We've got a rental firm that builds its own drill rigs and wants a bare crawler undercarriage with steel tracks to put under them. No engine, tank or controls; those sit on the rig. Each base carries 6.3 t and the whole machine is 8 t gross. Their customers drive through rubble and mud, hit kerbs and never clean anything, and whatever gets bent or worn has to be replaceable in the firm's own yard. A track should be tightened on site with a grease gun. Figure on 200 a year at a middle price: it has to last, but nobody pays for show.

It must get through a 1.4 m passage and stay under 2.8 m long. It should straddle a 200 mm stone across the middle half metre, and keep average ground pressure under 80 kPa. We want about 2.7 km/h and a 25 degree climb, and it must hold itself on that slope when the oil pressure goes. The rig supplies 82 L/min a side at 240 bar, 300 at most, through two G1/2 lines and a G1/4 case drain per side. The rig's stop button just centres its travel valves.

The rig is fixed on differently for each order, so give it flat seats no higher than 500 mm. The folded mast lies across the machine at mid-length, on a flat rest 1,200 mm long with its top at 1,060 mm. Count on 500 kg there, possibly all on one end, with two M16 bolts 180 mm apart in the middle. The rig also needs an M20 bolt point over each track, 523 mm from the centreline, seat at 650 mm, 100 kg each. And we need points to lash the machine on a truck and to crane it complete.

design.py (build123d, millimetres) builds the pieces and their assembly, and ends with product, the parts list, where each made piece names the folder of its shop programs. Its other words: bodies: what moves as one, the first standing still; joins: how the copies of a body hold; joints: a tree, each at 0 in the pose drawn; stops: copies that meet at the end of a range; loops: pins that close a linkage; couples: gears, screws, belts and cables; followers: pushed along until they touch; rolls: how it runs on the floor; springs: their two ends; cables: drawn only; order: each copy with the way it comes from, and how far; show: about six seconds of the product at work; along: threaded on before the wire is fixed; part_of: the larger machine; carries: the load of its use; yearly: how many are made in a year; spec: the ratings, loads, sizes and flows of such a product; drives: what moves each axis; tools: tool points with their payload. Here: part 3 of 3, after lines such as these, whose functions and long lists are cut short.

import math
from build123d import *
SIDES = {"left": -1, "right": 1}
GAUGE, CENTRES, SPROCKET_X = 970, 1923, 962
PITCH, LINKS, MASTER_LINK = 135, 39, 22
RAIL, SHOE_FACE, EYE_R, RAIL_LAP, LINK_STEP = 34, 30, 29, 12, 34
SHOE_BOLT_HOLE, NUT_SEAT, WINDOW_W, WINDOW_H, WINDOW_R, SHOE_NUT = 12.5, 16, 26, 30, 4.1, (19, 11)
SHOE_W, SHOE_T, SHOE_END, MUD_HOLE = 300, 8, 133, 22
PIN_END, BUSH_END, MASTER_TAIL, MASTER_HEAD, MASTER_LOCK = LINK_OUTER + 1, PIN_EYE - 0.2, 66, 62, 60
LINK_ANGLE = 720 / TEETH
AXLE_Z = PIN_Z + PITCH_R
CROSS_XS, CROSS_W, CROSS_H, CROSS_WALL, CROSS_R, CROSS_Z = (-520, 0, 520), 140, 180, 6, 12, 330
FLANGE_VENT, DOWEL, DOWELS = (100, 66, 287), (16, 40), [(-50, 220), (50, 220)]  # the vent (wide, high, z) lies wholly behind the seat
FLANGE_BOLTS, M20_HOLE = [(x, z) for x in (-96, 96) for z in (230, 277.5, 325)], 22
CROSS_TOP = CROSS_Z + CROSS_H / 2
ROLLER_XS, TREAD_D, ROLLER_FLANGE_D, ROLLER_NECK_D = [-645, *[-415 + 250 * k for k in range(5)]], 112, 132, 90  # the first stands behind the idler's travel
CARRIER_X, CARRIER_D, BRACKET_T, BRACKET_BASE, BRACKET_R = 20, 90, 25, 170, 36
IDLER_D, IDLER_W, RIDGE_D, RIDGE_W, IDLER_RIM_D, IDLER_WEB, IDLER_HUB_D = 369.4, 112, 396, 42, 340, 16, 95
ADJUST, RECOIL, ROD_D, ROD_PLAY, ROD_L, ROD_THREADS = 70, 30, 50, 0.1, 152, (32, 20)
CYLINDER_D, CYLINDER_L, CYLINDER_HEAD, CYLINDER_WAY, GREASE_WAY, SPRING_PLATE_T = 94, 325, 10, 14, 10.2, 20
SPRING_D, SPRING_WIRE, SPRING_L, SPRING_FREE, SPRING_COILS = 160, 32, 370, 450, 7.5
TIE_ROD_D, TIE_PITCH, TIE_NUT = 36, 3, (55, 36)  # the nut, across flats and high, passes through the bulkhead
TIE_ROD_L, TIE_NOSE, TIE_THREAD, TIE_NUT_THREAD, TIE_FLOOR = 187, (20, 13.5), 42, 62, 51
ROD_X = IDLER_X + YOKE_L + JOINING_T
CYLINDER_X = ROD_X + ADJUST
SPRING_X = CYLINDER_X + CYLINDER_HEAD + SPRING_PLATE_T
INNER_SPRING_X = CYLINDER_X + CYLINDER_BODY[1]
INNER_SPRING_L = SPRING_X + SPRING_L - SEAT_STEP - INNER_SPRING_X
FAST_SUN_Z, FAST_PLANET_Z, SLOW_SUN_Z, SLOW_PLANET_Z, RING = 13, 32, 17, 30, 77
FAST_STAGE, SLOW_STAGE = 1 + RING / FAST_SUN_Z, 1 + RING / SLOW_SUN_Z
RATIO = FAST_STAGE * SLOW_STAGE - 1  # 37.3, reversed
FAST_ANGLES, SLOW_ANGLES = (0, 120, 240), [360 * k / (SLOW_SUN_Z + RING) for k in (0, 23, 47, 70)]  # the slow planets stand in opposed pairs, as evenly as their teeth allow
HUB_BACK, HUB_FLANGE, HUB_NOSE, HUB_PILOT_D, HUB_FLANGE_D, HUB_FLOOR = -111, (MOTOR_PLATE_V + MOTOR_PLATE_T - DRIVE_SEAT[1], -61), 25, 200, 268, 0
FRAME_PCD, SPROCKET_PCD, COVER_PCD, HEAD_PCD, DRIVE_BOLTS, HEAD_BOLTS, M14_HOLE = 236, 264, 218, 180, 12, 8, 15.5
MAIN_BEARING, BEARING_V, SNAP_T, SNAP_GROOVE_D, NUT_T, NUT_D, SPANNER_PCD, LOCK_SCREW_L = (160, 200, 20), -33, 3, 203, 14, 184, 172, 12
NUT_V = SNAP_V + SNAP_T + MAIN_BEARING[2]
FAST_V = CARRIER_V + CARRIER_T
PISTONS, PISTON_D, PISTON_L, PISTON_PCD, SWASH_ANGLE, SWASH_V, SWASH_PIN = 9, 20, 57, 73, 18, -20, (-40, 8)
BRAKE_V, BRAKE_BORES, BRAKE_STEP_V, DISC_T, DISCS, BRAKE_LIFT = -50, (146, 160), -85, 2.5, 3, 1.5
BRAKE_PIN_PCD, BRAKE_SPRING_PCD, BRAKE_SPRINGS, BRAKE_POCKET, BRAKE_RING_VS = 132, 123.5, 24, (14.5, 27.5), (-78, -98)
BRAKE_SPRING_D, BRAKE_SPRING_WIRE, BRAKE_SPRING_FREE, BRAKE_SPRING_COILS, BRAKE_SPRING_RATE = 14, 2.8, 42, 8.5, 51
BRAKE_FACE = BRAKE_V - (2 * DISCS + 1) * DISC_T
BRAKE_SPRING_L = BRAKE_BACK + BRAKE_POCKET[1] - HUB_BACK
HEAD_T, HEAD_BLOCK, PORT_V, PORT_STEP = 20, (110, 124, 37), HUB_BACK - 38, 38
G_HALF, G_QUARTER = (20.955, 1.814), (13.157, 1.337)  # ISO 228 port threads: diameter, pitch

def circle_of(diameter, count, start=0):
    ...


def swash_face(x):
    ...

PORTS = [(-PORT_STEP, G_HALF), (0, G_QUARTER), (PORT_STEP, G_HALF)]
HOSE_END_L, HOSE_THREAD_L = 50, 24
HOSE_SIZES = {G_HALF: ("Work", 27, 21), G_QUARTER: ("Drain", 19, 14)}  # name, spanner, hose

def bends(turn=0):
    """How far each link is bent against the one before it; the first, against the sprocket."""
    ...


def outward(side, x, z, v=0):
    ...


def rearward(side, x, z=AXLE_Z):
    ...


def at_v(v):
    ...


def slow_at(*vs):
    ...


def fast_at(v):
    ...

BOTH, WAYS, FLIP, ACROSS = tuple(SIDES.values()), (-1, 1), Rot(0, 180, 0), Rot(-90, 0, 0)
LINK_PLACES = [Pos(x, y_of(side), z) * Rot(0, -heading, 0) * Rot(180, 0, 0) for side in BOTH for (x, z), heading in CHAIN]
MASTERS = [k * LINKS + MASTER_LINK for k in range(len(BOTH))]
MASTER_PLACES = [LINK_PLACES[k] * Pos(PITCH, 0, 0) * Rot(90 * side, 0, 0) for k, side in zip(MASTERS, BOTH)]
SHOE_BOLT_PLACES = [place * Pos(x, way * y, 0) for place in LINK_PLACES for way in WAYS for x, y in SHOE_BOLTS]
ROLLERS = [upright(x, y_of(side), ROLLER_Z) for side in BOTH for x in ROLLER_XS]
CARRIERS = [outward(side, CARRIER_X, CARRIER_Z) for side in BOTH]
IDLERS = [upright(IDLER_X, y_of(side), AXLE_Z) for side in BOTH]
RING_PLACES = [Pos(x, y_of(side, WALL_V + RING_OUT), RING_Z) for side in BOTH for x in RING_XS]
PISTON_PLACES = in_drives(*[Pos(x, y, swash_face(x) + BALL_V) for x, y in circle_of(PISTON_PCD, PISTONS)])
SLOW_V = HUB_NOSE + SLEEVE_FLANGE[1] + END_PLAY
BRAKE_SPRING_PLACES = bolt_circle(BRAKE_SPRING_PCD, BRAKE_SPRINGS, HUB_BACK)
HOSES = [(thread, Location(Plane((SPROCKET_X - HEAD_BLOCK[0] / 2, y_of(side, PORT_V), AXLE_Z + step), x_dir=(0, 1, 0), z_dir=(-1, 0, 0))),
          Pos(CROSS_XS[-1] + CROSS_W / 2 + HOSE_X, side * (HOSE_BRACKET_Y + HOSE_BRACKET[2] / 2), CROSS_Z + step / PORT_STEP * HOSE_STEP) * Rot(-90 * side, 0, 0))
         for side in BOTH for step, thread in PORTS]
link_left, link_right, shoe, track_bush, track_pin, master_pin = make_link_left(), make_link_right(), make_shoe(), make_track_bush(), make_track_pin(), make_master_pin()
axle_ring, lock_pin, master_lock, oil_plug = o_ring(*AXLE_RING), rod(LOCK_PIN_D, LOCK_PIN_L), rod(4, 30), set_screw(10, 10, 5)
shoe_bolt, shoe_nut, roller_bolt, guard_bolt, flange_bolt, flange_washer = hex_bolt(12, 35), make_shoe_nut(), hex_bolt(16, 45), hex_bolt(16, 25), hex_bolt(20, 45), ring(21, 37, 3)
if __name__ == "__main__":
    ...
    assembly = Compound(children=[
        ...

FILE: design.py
        *[place * Pos(0, -15, -MASTER_LOCK) * ACROSS * master_lock for place in MASTER_PLACES],  # Master lock pin
        *[place * shoe for place in LINK_PLACES],  # Shoe
        *[place * at_v(SHOE_FACE + SHOE_T) * Rot(0, 0, 30) * shoe_bolt for place in SHOE_BOLT_PLACES],  # Shoe bolt
        *[place * at_v(NUT_SEAT) * shoe_nut for place in SHOE_BOLT_PLACES],  # Shoe nut
    ])


# ---- The product
def kit(k, *names):
    """The k-th set of copies. A name with a number stands so many times in each set."""
    counted = [name if isinstance(name, tuple) else (name, 1) for name in names]
    return [f"{name}-{k * count + j + 1}" for name, count in counted for j in range(count)]


def made(material, finish, *names):
    return {name: {"folder": name.lower().replace(" ", "_"), "material": material, "finish": finish} for name in names}


def bought(what, finish, material="steel", **more):
    return {"bought": what, "finish": finish, "material": material, **more}


def thread(male, d, pitch, start, end):
    return {"male": male, "d": d, "pitch": pitch, "from": list(start), "to": list(end)}


def along_z(male, d, pitch, start, end):
    return [thread(male, d, pitch, (0, 0, start), (0, 0, end))]


def point(place):
    return list(place.position)


def z_way(place, sign=1):
    return list(Plane(place).z_dir * sign)


def hinge(name, on, place, axis=(0, -1, 0), **more):
    """A body that turns; a positive turn about the usual axis is forward travel."""
    return {"name": name, "type": "hinge", "on": on, "moves": name, "at": point(place), "axis": list(axis), **more}


def slide(name, on, place, axis, travel, **more):
    return {"name": name, "type": "slide", "on": on, "moves": name, "at": point(place), "axis": list(axis), "range": list(travel), **more}


def joined(how, first, others):
    return [[first, other, how] for other in others]


def put(copies, way=None, travel=0, **more):
    return {"put": copies, **({"from": list(way), "travel": travel} if way else {}), **more}


def group(name, steps, way=None, travel=0):
    return [{"group": name, "steps": steps}, put([f"@{name}"], way, travel)]


GREY, BLACK, DARK, BRIGHT, RUBBER = "#2c343d paint", "#17181a paint", "blackened steel", "steel", "black rubber"
S355, C45, ALLOY, CASE = "structural steel S355", "steel C45", "alloy steel 42CrMo4", "case-hardening steel 16MnCr5"
MOTOR = "axial piston motor rotary group with slippers, retainer and block spring, 67.1 cm3, 300 bar"
WHEEL_SEAL, DRIVE_FACE_SEAL = "metal face seal, type DF for square bores, 54 x 68 x 16", "metal face seal, type DF for square bores, 190 x 212 x 20"
LIFTING_POINT = "weld-on lifting point EN 1677-1, forged grade 8 ring in a weldable saddle, WLL 5.3 t"
PIECES = {
    **made(S355, GREY, "Side beam left", "Side beam right", "Inner wall", "Roller strip", "End plate", "Motor plate", "Motor guard", "Motor gusset", "Bulkhead", "Guide rail", "Nose tie", "Stop bar",
           "Carrier bracket", "Grease cover", "Beam seat", "Beam flange", "Crossbeam", "Post", "Top plate", "Top gusset", "Soffit", "Wing", "Wing gusset",
           "Side bar", "Hose bracket", "Front rib", "Rear rib"),
    **made(S355, BLACK, "Chain guard", "Yoke", "Joining plate", "Spring plate"),
    **made(ALLOY, BLACK, "Link left", "Link right", "Shoe", "Roller shell", "Carrier shell", "Idler", "Sprocket", "Ring housing"),
    **made(ALLOY, DARK, "Track pin", "Master pin", "Tie rod", "Roller shaft", "Carrier shaft"),
    **made(ALLOY, BRIGHT, "Idler axle", "Planet carrier"),
    **made(C45, BLACK, "Wheel collar", "Grease cylinder", "Spring seat", "Drive cover"),
    **made(C45, BRIGHT, "Ring nut", "Bearing spacer", "Brake piston", "Seal cup"),
    **made(S355, BRIGHT, "Holder plate"),
    **made(C45, "chrome", "Piston rod"),
    **made(CASE, DARK, "Track bush"),
    **made(CASE, BRIGHT, "Fast sun", "Slow sun", "Fast planet", "Slow planet", "Fast planet pin"),
    **made("bearing steel 100Cr6", BRIGHT, "Planet sleeve"),
    **made("ductile iron", BLACK, "Hub"),  # grade 700-2
    **made("spring steel", BLACK, "Recoil spring", "Inner recoil spring"),
    # Bolts are class 10.9 and socket screws 12.9; all are torqued with thread locker
    **{name: {"bought": size, "finish": DARK} for name, size in {
        "Shoe bolt": "ISO4017 M12x35", "Roller bolt": "ISO4017 M16x45", "Guard bolt": "ISO4017 M16x25", "Flange bolt": "ISO4017 M20x45",
        "Flange washer": "ISO7089 M20", "Carrier bolt": "ISO4017 M16x25", "Grease cover screw": "ISO4017 M8x12", "Yoke screw": "ISO4017 M12x60", "Rod bolt": "ISO4017 M16x60",
        "Nut lock screw": "ISO4026 M5x12", "Holder screw": "ISO10642 M8x20", "Rod seal screw": "ISO4017 M12x20",
        "Hub bolt": "ISO4017 M14x40", "Sprocket screw": "ISO4762 M14x40", "Cover screw": "ISO4762 M8x20", "Head screw": "ISO4762 M10x25"}.items()},
    "Shoe nut": bought("square track nut M12, 19 across, class 10", DARK, threads=along_z(False, 12, 1.75, 0, -SHOE_NUT[1])),
    "Tie rod nut": bought("all-metal lock nut ISO 10513, M36 x 3", DARK, threads=along_z(False, TIE_ROD_D, TIE_PITCH, 0, TIE_NUT[1])),

    "Tie rod seal": bought("copper sealing ring DIN 7603, 14 x 20 x 1.5", "copper", "copper"),
    "Grease valve seal": bought("copper sealing ring DIN 7603, 12 x 18 x 1.5", "copper", "copper"),
    "Carrier washer": bought("heavy washer DIN 7349, 17 x 40 x 6", DARK),
    # Spring pins are drawn as they sit, closed to their holes
    "Lock pin": bought("spring pin ISO 8752, 6 x 70", DARK),
    "Master lock pin": bought("spring pin ISO 8752, 4 x 30", DARK),
    "Brake pin": bought("dowel pin ISO 8734, 8 x 35", BRIGHT),
    "Head dowel": bought("dowel pin ISO 8734, 8 x 24", BRIGHT),
    "Flange dowel": bought("dowel pin ISO 8734, 16 x 40", BRIGHT),
    "Lifting ring": bought(LIFTING_POINT, GREY),
    "Ring saddle": bought(LIFTING_POINT, GREY, S355),
    "Oil plug": bought("socket plug M10 x 10, coated with thread sealant", DARK, threads=along_z(True, 10, 1.5, 0, -10)),
    "Gear oil plug": bought("screw plug DIN 908, M14 x 1.5, with captive seal", DARK, threads=along_z(True, 14, 1.5, 0, -12)),
    "Grease valve": bought("track adjuster valve M12 with grease nipple", "zinc steel", threads=along_z(True, 12, 1.75, 0, -14)),
    "Wheel bush": bought("flanged bimetal bush 40 x 48 x 36", "bronze", "bronze"),
    "Wheel seal load ring": bought(WHEEL_SEAL, RUBBER, "rubber NBR"),
    "Drive seal load ring": bought(DRIVE_FACE_SEAL, RUBBER, "rubber NBR"),
    "Wheel seal running half": bought(WHEEL_SEAL, DARK),
    "Wheel seal fixed half": bought(WHEEL_SEAL, DARK),
    "Drive seal running half": bought(DRIVE_FACE_SEAL, DARK),
    "Drive seal fixed half": bought(DRIVE_FACE_SEAL, DARK),
    **{name: bought(size, RUBBER, "rubber NBR") for name, size in {
        "Axle O-ring": "O-ring 36 x 2.5 NBR", "Small brake O-ring": "O-ring 141 x 3 NBR", "Large brake O-ring": "O-ring 155 x 3 NBR", "Head O-ring": "O-ring 163 x 2 NBR",
        "Brake port O-ring": "O-ring 7 x 1.5 NBR", "Cover O-ring": "O-ring 195 x 3 NBR",
        "Rod wiper": "rod wiper 50 x 60 x 7 NBR", "Shaft seal": "shaft seal 30 x 47 x 7 NBR"}.items()},
    # The grease stands at 340 bar under the springs' preload, and at 500 bar at their stop
    "Rod seal": bought("polyurethane U-ring piston seal 40 x 50 x 7, 700 bar with its back-up ring", "#1f5fa8 plastic", "TPU"),
    "Rod back-up ring": bought("back-up ring 40 x 50 x 3", "white plastic", "acetal (POM)"),
    "Rod guide ring": bought("piston guide ring 40 x 50 x 10", "black plastic", "acetal (POM)"),
    "Rod seal washer": bought("extra large washer ISO 7094, 13.5 x 44 x 4", DARK),
    "Track seal": bought("polyurethane track pin lip seal 23 x 32 x 3.7", RUBBER, "TPU"),
    **{f"{name} bearing {ring} ring": bought(size, BRIGHT) for ring in ("inner", "outer") for name, size in {
        "Main": "angular contact ball bearing 71832, 160 x 200 x 20", "Front": "cylindrical roller bearing NJ 206, 30 x 62 x 16",
        "Rear": "cylindrical roller bearing NJ 204, 20 x 47 x 14"}.items()},
    "Snap ring": bought("internal circlip, light series SB, 200 x 3", DARK, "spring steel", flexible=True),
    "Slow needle cage": bought("needle roller cage K45 x 53 x 25", BRIGHT),
    "Fast needle cage": bought("needle roller cage K35 x 45 x 20", BRIGHT),
    "Thrust washer": bought("hardened thrust washer AS 3552, 35 x 52 x 1", BRIGHT),
    "Slow thrust washer": bought("hardened thrust washer AS 4565, 45 x 65 x 1", BRIGHT),
    "Swash plate": bought(MOTOR, BRIGHT, grams=1050),
    "Slipper set": bought(MOTOR, "bronze", "bronze", grams=300),
    "Cylinder block": bought(MOTOR, BRIGHT, grams=3100),
    "Motor piston": bought(MOTOR, BRIGHT, grams=105),
    "Valve plate": bought(MOTOR, "bronze", "bronze", grams=210),
    "Valve head": bought("travel motor head with counterbalance valve, brake shuttle and 50 bar brake reducing valve, 82 L/min, 300 bar", BLACK, "ductile iron", grams=7200,
                         threads=[thread(False, *size, (-HEAD_BLOCK[0] / 2, y, PORT_V), (28 - HEAD_BLOCK[0] / 2, y, PORT_V)) for y, size in PORTS]),
    "Friction disc": bought("wet brake friction disc 102 x 122 x 2.5", "bronze"),
    "Brake plate": bought("wet brake separator plate 106 x 144 x 2.5", BRIGHT),
    "Brake spring": bought(f"compression spring {BRAKE_SPRING_WIRE} x {BRAKE_SPRING_D} x {BRAKE_SPRING_FREE} mm free, {BRAKE_SPRING_RATE} N/mm, {BRAKE_SPRING_COILS} active coils, ends ground, "
                           "chrome-silicon wire VDSiCr, shot peened", DARK, "spring steel", grams=17),
    **{f"{name} hose end": bought(f"crimped hose end with bulkhead thread {size} and captive seal", "zinc steel", threads=along_z(True, *pipe, 0, -HOSE_THREAD_L)) for pipe, name, size in ((G_HALF, "Work", "G1/2"), (G_QUARTER, "Drain", "G1/4"))},
    **{f"{name} hose nut": bought(f"bulkhead lock nut {size}", "zinc steel", threads=along_z(False, *pipe, 0, 8)) for pipe, name, size in ((G_HALF, "Work", "G1/2"), (G_QUARTER, "Drain", "G1/4"))},
}
PIECES["Hub"]["threads"] = along_z(True, MAIN_BEARING[0], 2, HUB_NOSE, NUT_V + 2)
PIECES["Ring nut"]["threads"] = along_z(False, MAIN_BEARING[0], 2, 0, NUT_T)
PIECES["Tie rod"]["threads"] = along_z(True, TIE_ROD_D, TIE_PITCH, TIE_NOSE[1], TIE_NOSE[1] + TIE_THREAD) + along_z(True, TIE_ROD_D, TIE_PITCH, TIE_ROD_L, TIE_ROD_L - TIE_NUT_THREAD)
PIECES["Grease cylinder"]["threads"] = along_z(False, TIE_ROD_D, TIE_PITCH, CYLINDER_L, CYLINDER_L - TIE_THREAD)

bodies, joins, joints, stops, loops, couples, followers, springs, order = {"frame": ["Crossbeam-2"]}, [], [], [], [], [], [], [], []
X, Z, FRONT, BELOW = (1, 0, 0), (0, 0, 1), (-1, 0, 0), (0, 0, -1)
WHEELS = ROLLERS + CARRIERS + IDLERS


def side_frame(s, name, side):
    """The MAG-welded side frame, with a lifting ring caught under each saddle."""
    beam, (wall, bulkhead_copy, end, plate, guard) = f"Side beam {name}-1", kit(s, "Inner wall", "Bulkhead", "End plate", "Motor plate", "Motor guard")
    gussets, rails, ribs, out, inward = kit(s, ("Motor gusset", 2)), kit(s, ("Guide rail", 4)), kit(s, "Front rib", "Rear rib"), (0, side, 0), (0, -side, 0)
    on_top, strips, seats, saddles = kit(s, "Nose tie", "Stop bar", "Carrier bracket"), kit(s, ("Roller strip", 2)), kit(s, ("Beam seat", 3)), kit(s, ("Ring saddle", 2))
    joins.extend(joined("weld", beam, [wall, end, bulkhead_copy, strips[1], *rails[2:], *ribs, *on_top, *saddles]) + joined("weld", wall, [end, bulkhead_copy, strips[0], *rails[:2], *seats]))
    joins.extend(joined("weld", plate, [end, guard, *gussets]) + joined("weld", end, gussets) + [[rails[3], ribs[0], "weld"]])
    dowels = kit(s, ("Flange dowel", len(seats) * len(DOWELS)))
    joins.extend([seats[k // len(DOWELS)], dowel, "press"] for k, dowel in enumerate(dowels))
    for k, ring_copy in enumerate(kit(s, ("Lifting ring", 2))):
        bodies[f"{name} ring {k + 1}"] = [ring_copy]
        joints.append(hinge(f"{name} ring {k + 1}", "frame", RING_PLACES[2 * s + k], (side, 0, 0), range=[0, 165], slack=True))
    inner = [put([wall]), put(rails[:2], out, 30), put(seats, inward, 30)]
    return [put([beam]), put(rails[2:], inward, 200), put(ribs, inward, 200), put([bulkhead_copy], inward, 220), *group(f"{name} inner wall", inner, inward, 50), put(strips, BELOW, 30), put([end], X, 30),
            put([plate], X, 30), put(gussets, out, 30), put([guard], inward, 30), put(on_top, Z, 30),
            *[put(kit(2 * s + k, "Lifting ring", "Ring saddle"), out, 40) for k in range(2)], put(dowels, inward, 50)]


def crossbeam_steps(k):
    flanges = [f"Beam flange-{s * len(CROSS_XS) + k + 1}" for s in range(2)]
    joins.extend(joined("weld", f"Crossbeam-{k + 1}", flanges))
    return [put(kit(k, "Crossbeam")), *[put([flange], (0, side, 0), 30) for flange, side in zip(flanges, BOTH)]]


def portal_steps():
    steps = [put(kit(0, ("Post", 2)), Z, 30), put(["Top plate-1"], Z, 30), put(["Side bar-1"], X, 30)]
    joins.append(["Post-2", "Side bar-1", "weld"])
    for s, side in enumerate(BOTH):
        (post_copy, soffit_copy, wing_copy), upper, lower = kit(s, "Post", "Soffit", "Wing"), kit(s, ("Top gusset", 2)), kit(s, ("Wing gusset", 2))
        joins.extend(joined("weld", post_copy, ["Crossbeam-2", "Top plate-1", wing_copy, *upper, *lower]))
        joins.extend(joined("weld", "Top plate-1", upper) + joined("weld", soffit_copy, upper) + joined("weld", wing_copy, lower))
        steps += [put(upper, (0, side, 0), 30), put([soffit_copy], BELOW, 30), put([wing_copy], (0, side, 0), 30), put(lower, (0, side, 0), 30)]
    return steps


def wheel_steps(k, name, on, shell_copy, axle_copy):
    """One roller or idler on its axle."""
    place, plug, turning = WHEELS[k], kit(k, "Oil plug"), [shell_copy, *kit(k, ("Wheel bush", 2), ("Wheel seal running half", 2))]
    ends = [(kit(2 * k + e, "Wheel bush", "Wheel seal running half", "Wheel seal fixed half", "Wheel collar", "Axle O-ring", "Lock pin"), z_way(place, sign)) for e, sign in enumerate((1, -1))]
    bodies[name] = turning + (plug if on == "frame" else [])
    joints.append(hinge(name, on, place))
    steps = [put([shell_copy]), *[put([bush], way, 60) for (bush, *_), way in ends], put([axle_copy], z_way(place), 260)]
    for e, ((bush, running, fixed, collar_copy, o_ring_copy, pin), way) in enumerate(ends):
        in_wheel, in_collar = kit(2 * k + e, ("Wheel seal load ring", 2))
        bodies[name].append(in_wheel)
        bodies[on].append(in_collar)
        joins.extend(joined("press", shell_copy, [bush, in_wheel]) + joined("press", collar_copy, [in_collar, pin]) + [[axle_copy, pin, "press"]])
        steps += [put([o_ring_copy], way, 80), put([in_wheel, running, fixed, in_collar], way, 80), put([collar_copy], way, 80), put([pin], Z, 80)]
    return steps + [put(plug, X if on == "frame" else z_way(place), 40)]


def tensioner_steps(s, name, side):
    """The idler rides in its yokes on the grease cylinder's rod; the cylinder gives way against the springs."""
    k, recoil, adjust = len(ROLLERS + CARRIERS) + s, f"{name} recoil", f"{name} adjust"
    barrel, plate, wiper, tie, nut, valve, seat, coil = kit(s, "Grease cylinder", "Spring plate", "Rod wiper", "Tie rod", "Tie rod nut", "Grease valve", "Spring seat", "Recoil spring")
    wheel, axle, bridge, ram, ram_bolt = kit(s, "Idler", "Idler axle", "Joining plate", "Piston rod", "Rod bolt")
    yokes, yoke_pins, screws = kit(s, ("Yoke", 2)), kit(len(WHEELS) + s, ("Lock pin", 2)), kit(s, ("Yoke screw", 4))
    tie_ring, valve_ring, inner_coil = kit(s, "Tie rod seal", "Grease valve seal", "Inner recoil spring")
    packing = kit(s, "Rod guide ring", "Rod back-up ring", "Rod seal", "Rod seal washer", "Rod seal screw")
    bodies[recoil] = [barrel, plate, wiper, tie, tie_ring, nut, valve, valve_ring]
    bodies[adjust] = [axle, bridge, ram, ram_bolt, *packing, *yokes, *yoke_pins, *screws, *kit(k, "Oil plug", ("Wheel seal fixed half", 2), ("Wheel collar", 2), ("Axle O-ring", 2), ("Lock pin", 2))]
    joins.extend(joined("press", barrel, [plate, wiper]) + [[a, b, "press"] for a, b in zip(yokes, yoke_pins)])
    # Grease holds the rod, and a new chain ends its travel at 0; a worn one lets it out up to 40 further
    joints.extend([slide(recoil, "frame", rearward(side, CYLINDER_X), X, (0, RECOIL)), slide(adjust, recoil, rearward(side, ROD_X), X, (0, ADJUST), holds_by="load")])
    stops.extend([{"joint": recoil, "at": 0, "between": [nut, seat]}, {"joint": recoil, "at": RECOIL, "between": [barrel, seat]}, {"joint": adjust, "at": ADJUST, "between": [bridge, barrel]}])
    springs.append({"copy": coil, "from": ["frame", point(rearward(side, SPRING_X + SPRING_L))], "to": [recoil, point(rearward(side, SPRING_X))]})
    springs.append({"copy": inner_coil, "from": ["frame", point(rearward(side, INNER_SPRING_X + INNER_SPRING_L))], "to": [recoil, point(rearward(side, INNER_SPRING_X))]})
    # The springs are closed up in a press while their nut goes on
    spring_pack = [put([barrel]), put([wiper], FRONT, 20), put([plate], X, CYLINDER_L), put([tie_ring], X, 70), put([tie], X, 70), put([inner_coil], X, 300), put([coil], X, 450),
                   put([seat], X, 130), put([nut], X, 50), put([valve_ring], X, 10), put([valve], X, 30)]
    rod_unit = [put([ram]), *[put([copy], X, 30) for copy in packing], put([bridge], FRONT, 20), put([ram_bolt], FRONT, 75)]
    idler_unit = [*wheel_steps(k, f"{name} idler", adjust, wheel, axle), *[put([yoke_copy], z_way(IDLERS[s], way), 40) for yoke_copy, way in zip(yokes, WAYS)], put(yoke_pins, Z, 90),
                  *group(f"{name} rod", rod_unit, X, 30), put(screws, X, 75)]
    return group(f"{name} spring pack", spring_pack, FRONT, 1000) + group(f"{name} idler unit", idler_unit, FRONT, 600)


def drive_steps(s, name, side):
    """Rotor, fast sun, carrier and slow sun, planets on the hub's trunnions, ring housing: the sprocket turns against the motor."""
    out, inward, centre = (0, side, 0), (0, -side, 0), outward(side, SPROCKET_X, AXLE_Z)
    wheel, rotor, arm, brake = (f"{name} {part}" for part in ("sprocket", "rotor", "planet carrier", "brake"))
    hub_copy, ring_gear, block, swash, head, ram = kit(s, "Hub", "Ring housing", "Cylinder block", "Swash plate", "Valve head", "Brake piston")
    sun_1, sun_2, disc, seal_running, seal_fixed, lip_seal = kit(s, "Fast sun", "Slow sun", "Planet carrier", "Drive seal running half", "Drive seal fixed half", "Shaft seal")
    front, rear = (kit(s, f"{end} bearing inner ring", f"{end} bearing outer ring") for end in ("Front", "Rear"))
    mains = [kit(2 * s + k, "Main bearing inner ring", "Main bearing outer ring") for k in range(2)]
    plates, discs, pistons, coils = (kit(s, pair) for pair in (("Brake plate", DISCS + 1), ("Friction disc", DISCS), ("Motor piston", PISTONS), ("Brake spring", BRAKE_SPRINGS)))
    brake_rings, brake_pins = kit(s, "Small brake O-ring", "Large brake O-ring"), kit(s, ("Brake pin", 3))
    slippers, dowel, cup, in_housing, in_cup = kit(s, "Slipper set", "Head dowel", "Seal cup", ("Drive seal load ring", 2))
    slow_cages = kit(s, ("Slow needle cage", 2 * len(SLOW_ANGLES)))
    bodies[wheel] = [ring_gear, seal_running, in_housing, *[outer for _, outer in mains], *kit(s, "Sprocket", "Drive cover", "Cover O-ring", "Snap ring", ("Gear oil plug", 2), ("Cover screw", DRIVE_BOLTS), ("Sprocket screw", DRIVE_BOLTS))]
    bodies[rotor] = [block, sun_1, front[0], rear[0], *discs]
    bodies[arm] = [disc, sun_2, *kit(s, ("Fast planet pin", 3), ("Thrust washer", 3))]
    bodies[brake] = [ram, *brake_rings]
    joins.extend(joined("press", hub_copy, [cup, lip_seal, front[1], dowel, *brake_pins, *[inner for inner, _ in mains]]) + [[head, rear[1], "press"]] + joined("snap", ring_gear, kit(s, "Snap ring")))
    joins.extend(joined("press", ring_gear, [in_housing, *[outer for _, outer in mains]]) + joined("press", block, [front[0], rear[0]]) + joined("press", disc, kit(s, ("Fast planet pin", 3))))
    joints.extend([hinge(wheel, "frame", centre), hinge(rotor, "frame", centre), hinge(arm, "frame", centre), slide(brake, "frame", centre * at_v(BRAKE_FACE), inward, (0, BRAKE_LIFT))])
    stops.extend([{"joint": brake, "at": 0, "between": [ram, plates[-1]]}, {"joint": brake, "at": BRAKE_LIFT, "between": [ram, head]}])
    for coil, place in zip(coils, BRAKE_SPRING_PLACES[s * BRAKE_SPRINGS:]):
        springs.append({"copy": coil, "from": ["frame", point(place)], "to": [brake, point(place * at_v(BRAKE_SPRING_L))]})
    for k, (piston, (x, _)) in enumerate(zip(pistons, circle_of(PISTON_PCD, PISTONS))):
        bodies[f"{name} piston {k + 1}"] = [piston]
        joints.append(slide(f"{name} piston {k + 1}", rotor, PISTON_PLACES[s * PISTONS + k], out, [swash_face(way * PISTON_PCD / 2) - swash_face(x) for way in (1, -1)]))
        followers.append({"joint": f"{name} piston {k + 1}", "between": [piston, slippers], "toward": 1})
    for stage, on, places, cages, ratio in (("Slow", "frame", slow_at(SLOW_V), 2, RING / SLOW_PLANET_Z), ("Fast", arm, fast_at(FAST_V), 1, RING / FAST_PLANET_Z * SLOW_STAGE)):
        count = len(places) // len(BOTH)
        for k in range(count):
            body = f"{name} {stage.lower()} planet {k + 1}"
            bodies[body] = kit(s * count + k, f"{stage} planet", (f"{stage} needle cage", cages))
            joints.append(hinge(body, on, places[s * count + k]))
            couples.append({"follows": body, "drive": wheel, "ratio": ratio, "between": [bodies[body][0], ring_gear], **({"planet": True} if on == arm else {})})
    slow, fast = f"{name} slow planet 1", f"{name} fast planet 1"
    couples.append({"follows": arm, "drive": slow, "ratio": -SLOW_PLANET_Z / SLOW_SUN_Z, "between": [sun_2, bodies[slow][0]]})
    couples.append({"follows": rotor, "drive": fast, "ratio": -RATIO / SLOW_STAGE * FAST_PLANET_Z / RING, "between": [sun_1, bodies[fast][0]], "planet": True})
    sleeves, planets, washers, screws = (kit(s, (part, len(SLOW_ANGLES))) for part in ("Planet sleeve", "Slow planet", "Slow thrust washer", "Holder screw"))
    slow_stage = [put(copies, out, 120) for copies in (sleeves, slow_cages[::2], slow_cages[1::2], planets, washers, kit(s, "Holder plate"), screws)]
    fast_stage = [put(kit(s, (part, len(FAST_ANGLES))), out, 50) for part in ("Thrust washer", "Fast planet", "Fast needle cage", "Fast planet pin")]
    pack = [put([copy], inward, 80) for pair in zip(plates, discs + [None]) for copy in pair if copy]
    housing_unit = [put([ring_gear]), put(mains[1], inward, 90), put(kit(s, "Bearing spacer"), inward, 60), put(kit(s, "Snap ring"), inward, 60), put(mains[0], inward, 60),
                    put([in_housing, seal_running, seal_fixed, in_cup], inward, 30)]
    # The roller bearings are separable: the inner rings are pressed on the shaft, ribs toward the block, and slide into the rollers of the outer rings in hub and head
    rotary_group = [put([block, *pistons, slippers]), put([front[0]], out, 30), put([rear[0]], inward, 20)]
    unit = [put([hub_copy]), put([cup], out, 150), put([lip_seal], inward, 140), put([front[1]], inward, 140), put([*brake_pins, dowel], inward, 80),
            put([swash], inward, 150), *group(f"{name} rotary group", rotary_group, inward, 150), put(kit(s, "Valve plate"), inward, 30), *pack,
            *group(f"{name} brake piston", [put([ram]), put(brake_rings, out, 40)], inward, 50), put(coils, inward, 30), put(kit(s, "Brake port O-ring"), inward, 10),
            *group(f"{name} head", [put([head]), put([rear[1]], out, 30), put(kit(s, "Head O-ring"), out, 10)], inward, 30), put(kit(s, ("Head screw", HEAD_BOLTS)), inward, 50),
            *group(f"{name} housing", housing_unit, out, 150), put(kit(s, "Ring nut"), out, 140), put(kit(s, ("Nut lock screw", 2)), out, 140), *slow_stage, put([sun_2], out, 120),
            *group(f"{name} fast stage", [put([disc]), *fast_stage], out, 70), put([sun_1], out, 140),
            *group(f"{name} cover", [put(kit(s, "Drive cover")), put(kit(s, "Cover O-ring"), inward, 10)], out, 20), put(kit(s, ("Cover screw", DRIVE_BOLTS), ("Gear oil plug", 2)), out, 30)]
    return [*group(f"{name} drive", unit, out, 220), put(kit(s, ("Hub bolt", DRIVE_BOLTS)), inward, 130), put(kit(s, "Sprocket"), out, 180), put(kit(s, ("Sprocket screw", DRIVE_BOLTS)), out, 50)]


def track_steps(s, name, side):
    """Each link hinges on the one before it; the first rides in a gap of the sprocket, and the last closes on the first."""
    links, steps, pins, nut_steps, shoes = [f"{name} link {k + 1}" for k in range(LINKS)], [], [], [], []
    for k, (body, bend) in enumerate(zip(links, bends())):
        n, place = s * LINKS + k, LINK_PLACES[s * LINKS + k]
        left, right, bush, shoe_copy = kit(n, "Link left", "Link right", "Track bush", "Shoe")
        pin = kit(s, "Master pin", "Master lock pin") if k == MASTER_LINK else kit(n - sum(m < n for m in MASTERS), "Track pin")
        bolts, nuts, seals = kit(n, ("Shoe bolt", 4)), kit(n, ("Shoe nut", 4)), kit(n, ("Track seal", 2))
        bodies[body] = [left, right, bush, shoe_copy, *pin, *seals, *bolts, *nuts]
        joins.extend(joined("press", bush, [left, right]) + joined("press", pin[0], [left, right, *pin[1:]]) + [[left, seals[0], "press"], [right, seals[1], "press"]])
        joints.append(hinge(body, links[k - 1] if k else f"{name} sprocket", place, range=[-bend - 0.5, 40 - bend] if k else [-36, 0], limp=True))
        steps += group(body, [put([bush]), put([left], (0, -1, 0), 30), put([right], (0, 1, 0), 30), put(seals[:1], (0, 1, 0), 10), put(seals[1:], (0, -1, 0), 10)], z_way(place), 80)
        shoes = [put([shoe_copy], path=[z_way(place, 25), [0, side * (SHOE_W + 20), 0]]), put(bolts, z_way(place), 50)] + shoes
        outer, inner = (nuts[:2], nuts[2:])[::side]
        nut_steps += [put(outer, (0, side, 0), 130), put(inner, path=[[0, -side * 45, 0], z_way(place, 30), [0, side * SHOE_W, 0]])]
        pins += pin[:1]
    loops.append({"between": [links[-1], links[0]], "at": point(LINK_PLACES[s * LINKS]), "axis": [0, -1, 0]})
    return [*steps, put(pins, (0, side, 0), 140), put(kit(s, "Master lock pin"), z_way(MASTER_PLACES[s] * ACROSS), 40), *nut_steps, *shoes]


def travel(pitches, steps=12):
    """The brakes lift; both tracks run so many pitches forward, and back; the brakes fall in."""
    poses, lifted = [], {f"{name} brake": BRAKE_LIFT for name in SIDES}
    for turn in [LINK_ANGLE * k / steps for k in range(pitches * steps + 1)]:
        run, pose = PITCH * turn / LINK_ANGLE, dict(lifted)
        for name in SIDES:
            pose |= {f"{name} sprocket": turn, f"{name} idler": math.degrees(2 * run / IDLER_D), f"{name} carrier roller": math.degrees(2 * run / CARRIER_D)}
            pose |= {f"{name} roller {k + 1}": math.degrees(2 * run / TREAD_D) for k in range(len(ROLLER_XS))}
            pose |= {f"{name} link {k + 1}": now - drawn for k, (now, drawn) in enumerate(zip(bends(turn), bends()))}
        poses.append({"move": {"roll": -run, **pose}, "seconds": 3 / (pitches * steps), "steady": True})
    return [{"move": lifted, "seconds": 0.2}, *poses[1:], *poses[-2::-1], {"move": dict.fromkeys(lifted, 0), "seconds": 0.2}]


def roller_steps(s, name, side):
    steps, inward = [], (0, -side, 0)
    for k in range(len(ROLLER_XS)):
        n = s * len(ROLLER_XS) + k
        steps += group(f"{name} roller {k + 1}", wheel_steps(n, f"{name} roller {k + 1}", "frame", *kit(n, "Roller shell", "Roller shaft")), BELOW, 100)
    steps += [put(kit(s, ("Roller bolt", 2 * len(ROLLER_XS))), BELOW, 55), put(kit(s, ("Chain guard", 2)), BELOW, 70), put(kit(s, ("Guard bolt", 4)), BELOW, 35)]
    steps += group(f"{name} carrier roller", wheel_steps(len(ROLLERS) + s, f"{name} carrier roller", "frame", *kit(s, "Carrier shell", "Carrier shaft")), (0, side, 0), 40)
    return steps + [put(kit(s, "Carrier washer"), inward, 20), put(kit(s, "Carrier bolt"), inward, 30)]


for s, (name, side) in enumerate(SIDES.items()):
    order += group(f"{name} frame", side_frame(s, name, side) + roller_steps(s, name, side), (0, side, 0) if s else None, 30)
    if not s:
        joins += joined("weld", "Crossbeam-3", kit(0, ("Hose bracket", 2)))
        for k, more in enumerate(([], portal_steps(), [put(kit(0, ("Hose bracket", 2)), X, 30)])):
            order += group(f"crossbeam {k + 1}", crossbeam_steps(k) + more, (0, -side, 0), 30)
    order += [put(kit(s, (part, len(CROSS_XS) * len(FLANGE_BOLTS))), (0, -side, 0), 55) for part in ("Flange washer", "Flange bolt")]
for s, (name, side) in enumerate(SIDES.items()):
    out, inward = (0, side, 0), (0, -side, 0)
    order += drive_steps(s, name, side) + tensioner_steps(s, name, side)
    order += [put(kit(s, "Grease cover"), inward, 20), put(kit(s, ("Grease cover screw", 2)), inward, 20)]
    hose_end_copies = kit(s, ("Work hose end", 4), ("Drain hose end", 2))
    order += [put(hose_end_copies[::2], path=[[-30, 0, 0], [0, -side * 100, 0]]), put(hose_end_copies[1::2], out, 30), put(kit(s, ("Work hose nut", 2), "Drain hose nut"), inward, 25), *track_steps(s, name, side)]

product = {
    "name": "Steel crawler undercarriage, 8 t",
    "yearly": 200,
    "part_of": "drilling rig",
    "pieces": PIECES,
    "bodies": bodies,
    "joins": joins,
    "joints": joints,
    "stops": stops,
    "loops": loops,
    "couples": couples,
    "followers": followers,
    "springs": springs,
    # 67.1 cm3 x 37.3 at 87% gives 8310 N m at 240 bar and 10380 at 300; 82 L/min at 96%, less 1.2 through the brake's bleed, gives 31 rpm, or 2.64 km/h
    "drives": [{"joint": f"{name} sprocket", "by": kit(s, "Valve plate", "Cylinder block"), "rated": 8310, "peak": 10380, "speed": 186, "brake": True} for s, name in enumerate(SIDES)],
    "tools": [{"on": "Crossbeam-2", "at": [0, 0, CROSS_TOP], "payload_kg": 6300}],
    "carries": [{"on": kit(0, ("Crossbeam", len(CROSS_XS))), "newtons": 61800}],
    "rolls": {"along": list(X), "wheels": []},
    # Supply: the host's pump, 82 L/min a side at up to 300 bar, through its travel valves to the hose brackets; there are no electrics.
    # Each motor has two G1/2 work lines and a G1/4 case drain. A shuttle valve in its head lifts the brake with either work line, reduced to 50 bar,
    # so the brake falls in when the host's stop button centres the travel valves.
    "cables": [{"d": HOSE_SIZES[pipe][2], "finish": RUBBER, "through": [["frame", point(start * at_v(HOSE_END_L)), z_way(start)], ["frame", point(end * at_v(HOSE_END_L)), z_way(end, -1)]]} for pipe, start, end in HOSES],
    "order": order,
    "show": travel(4),
    "spec": {"grams": 1_655_000},
}
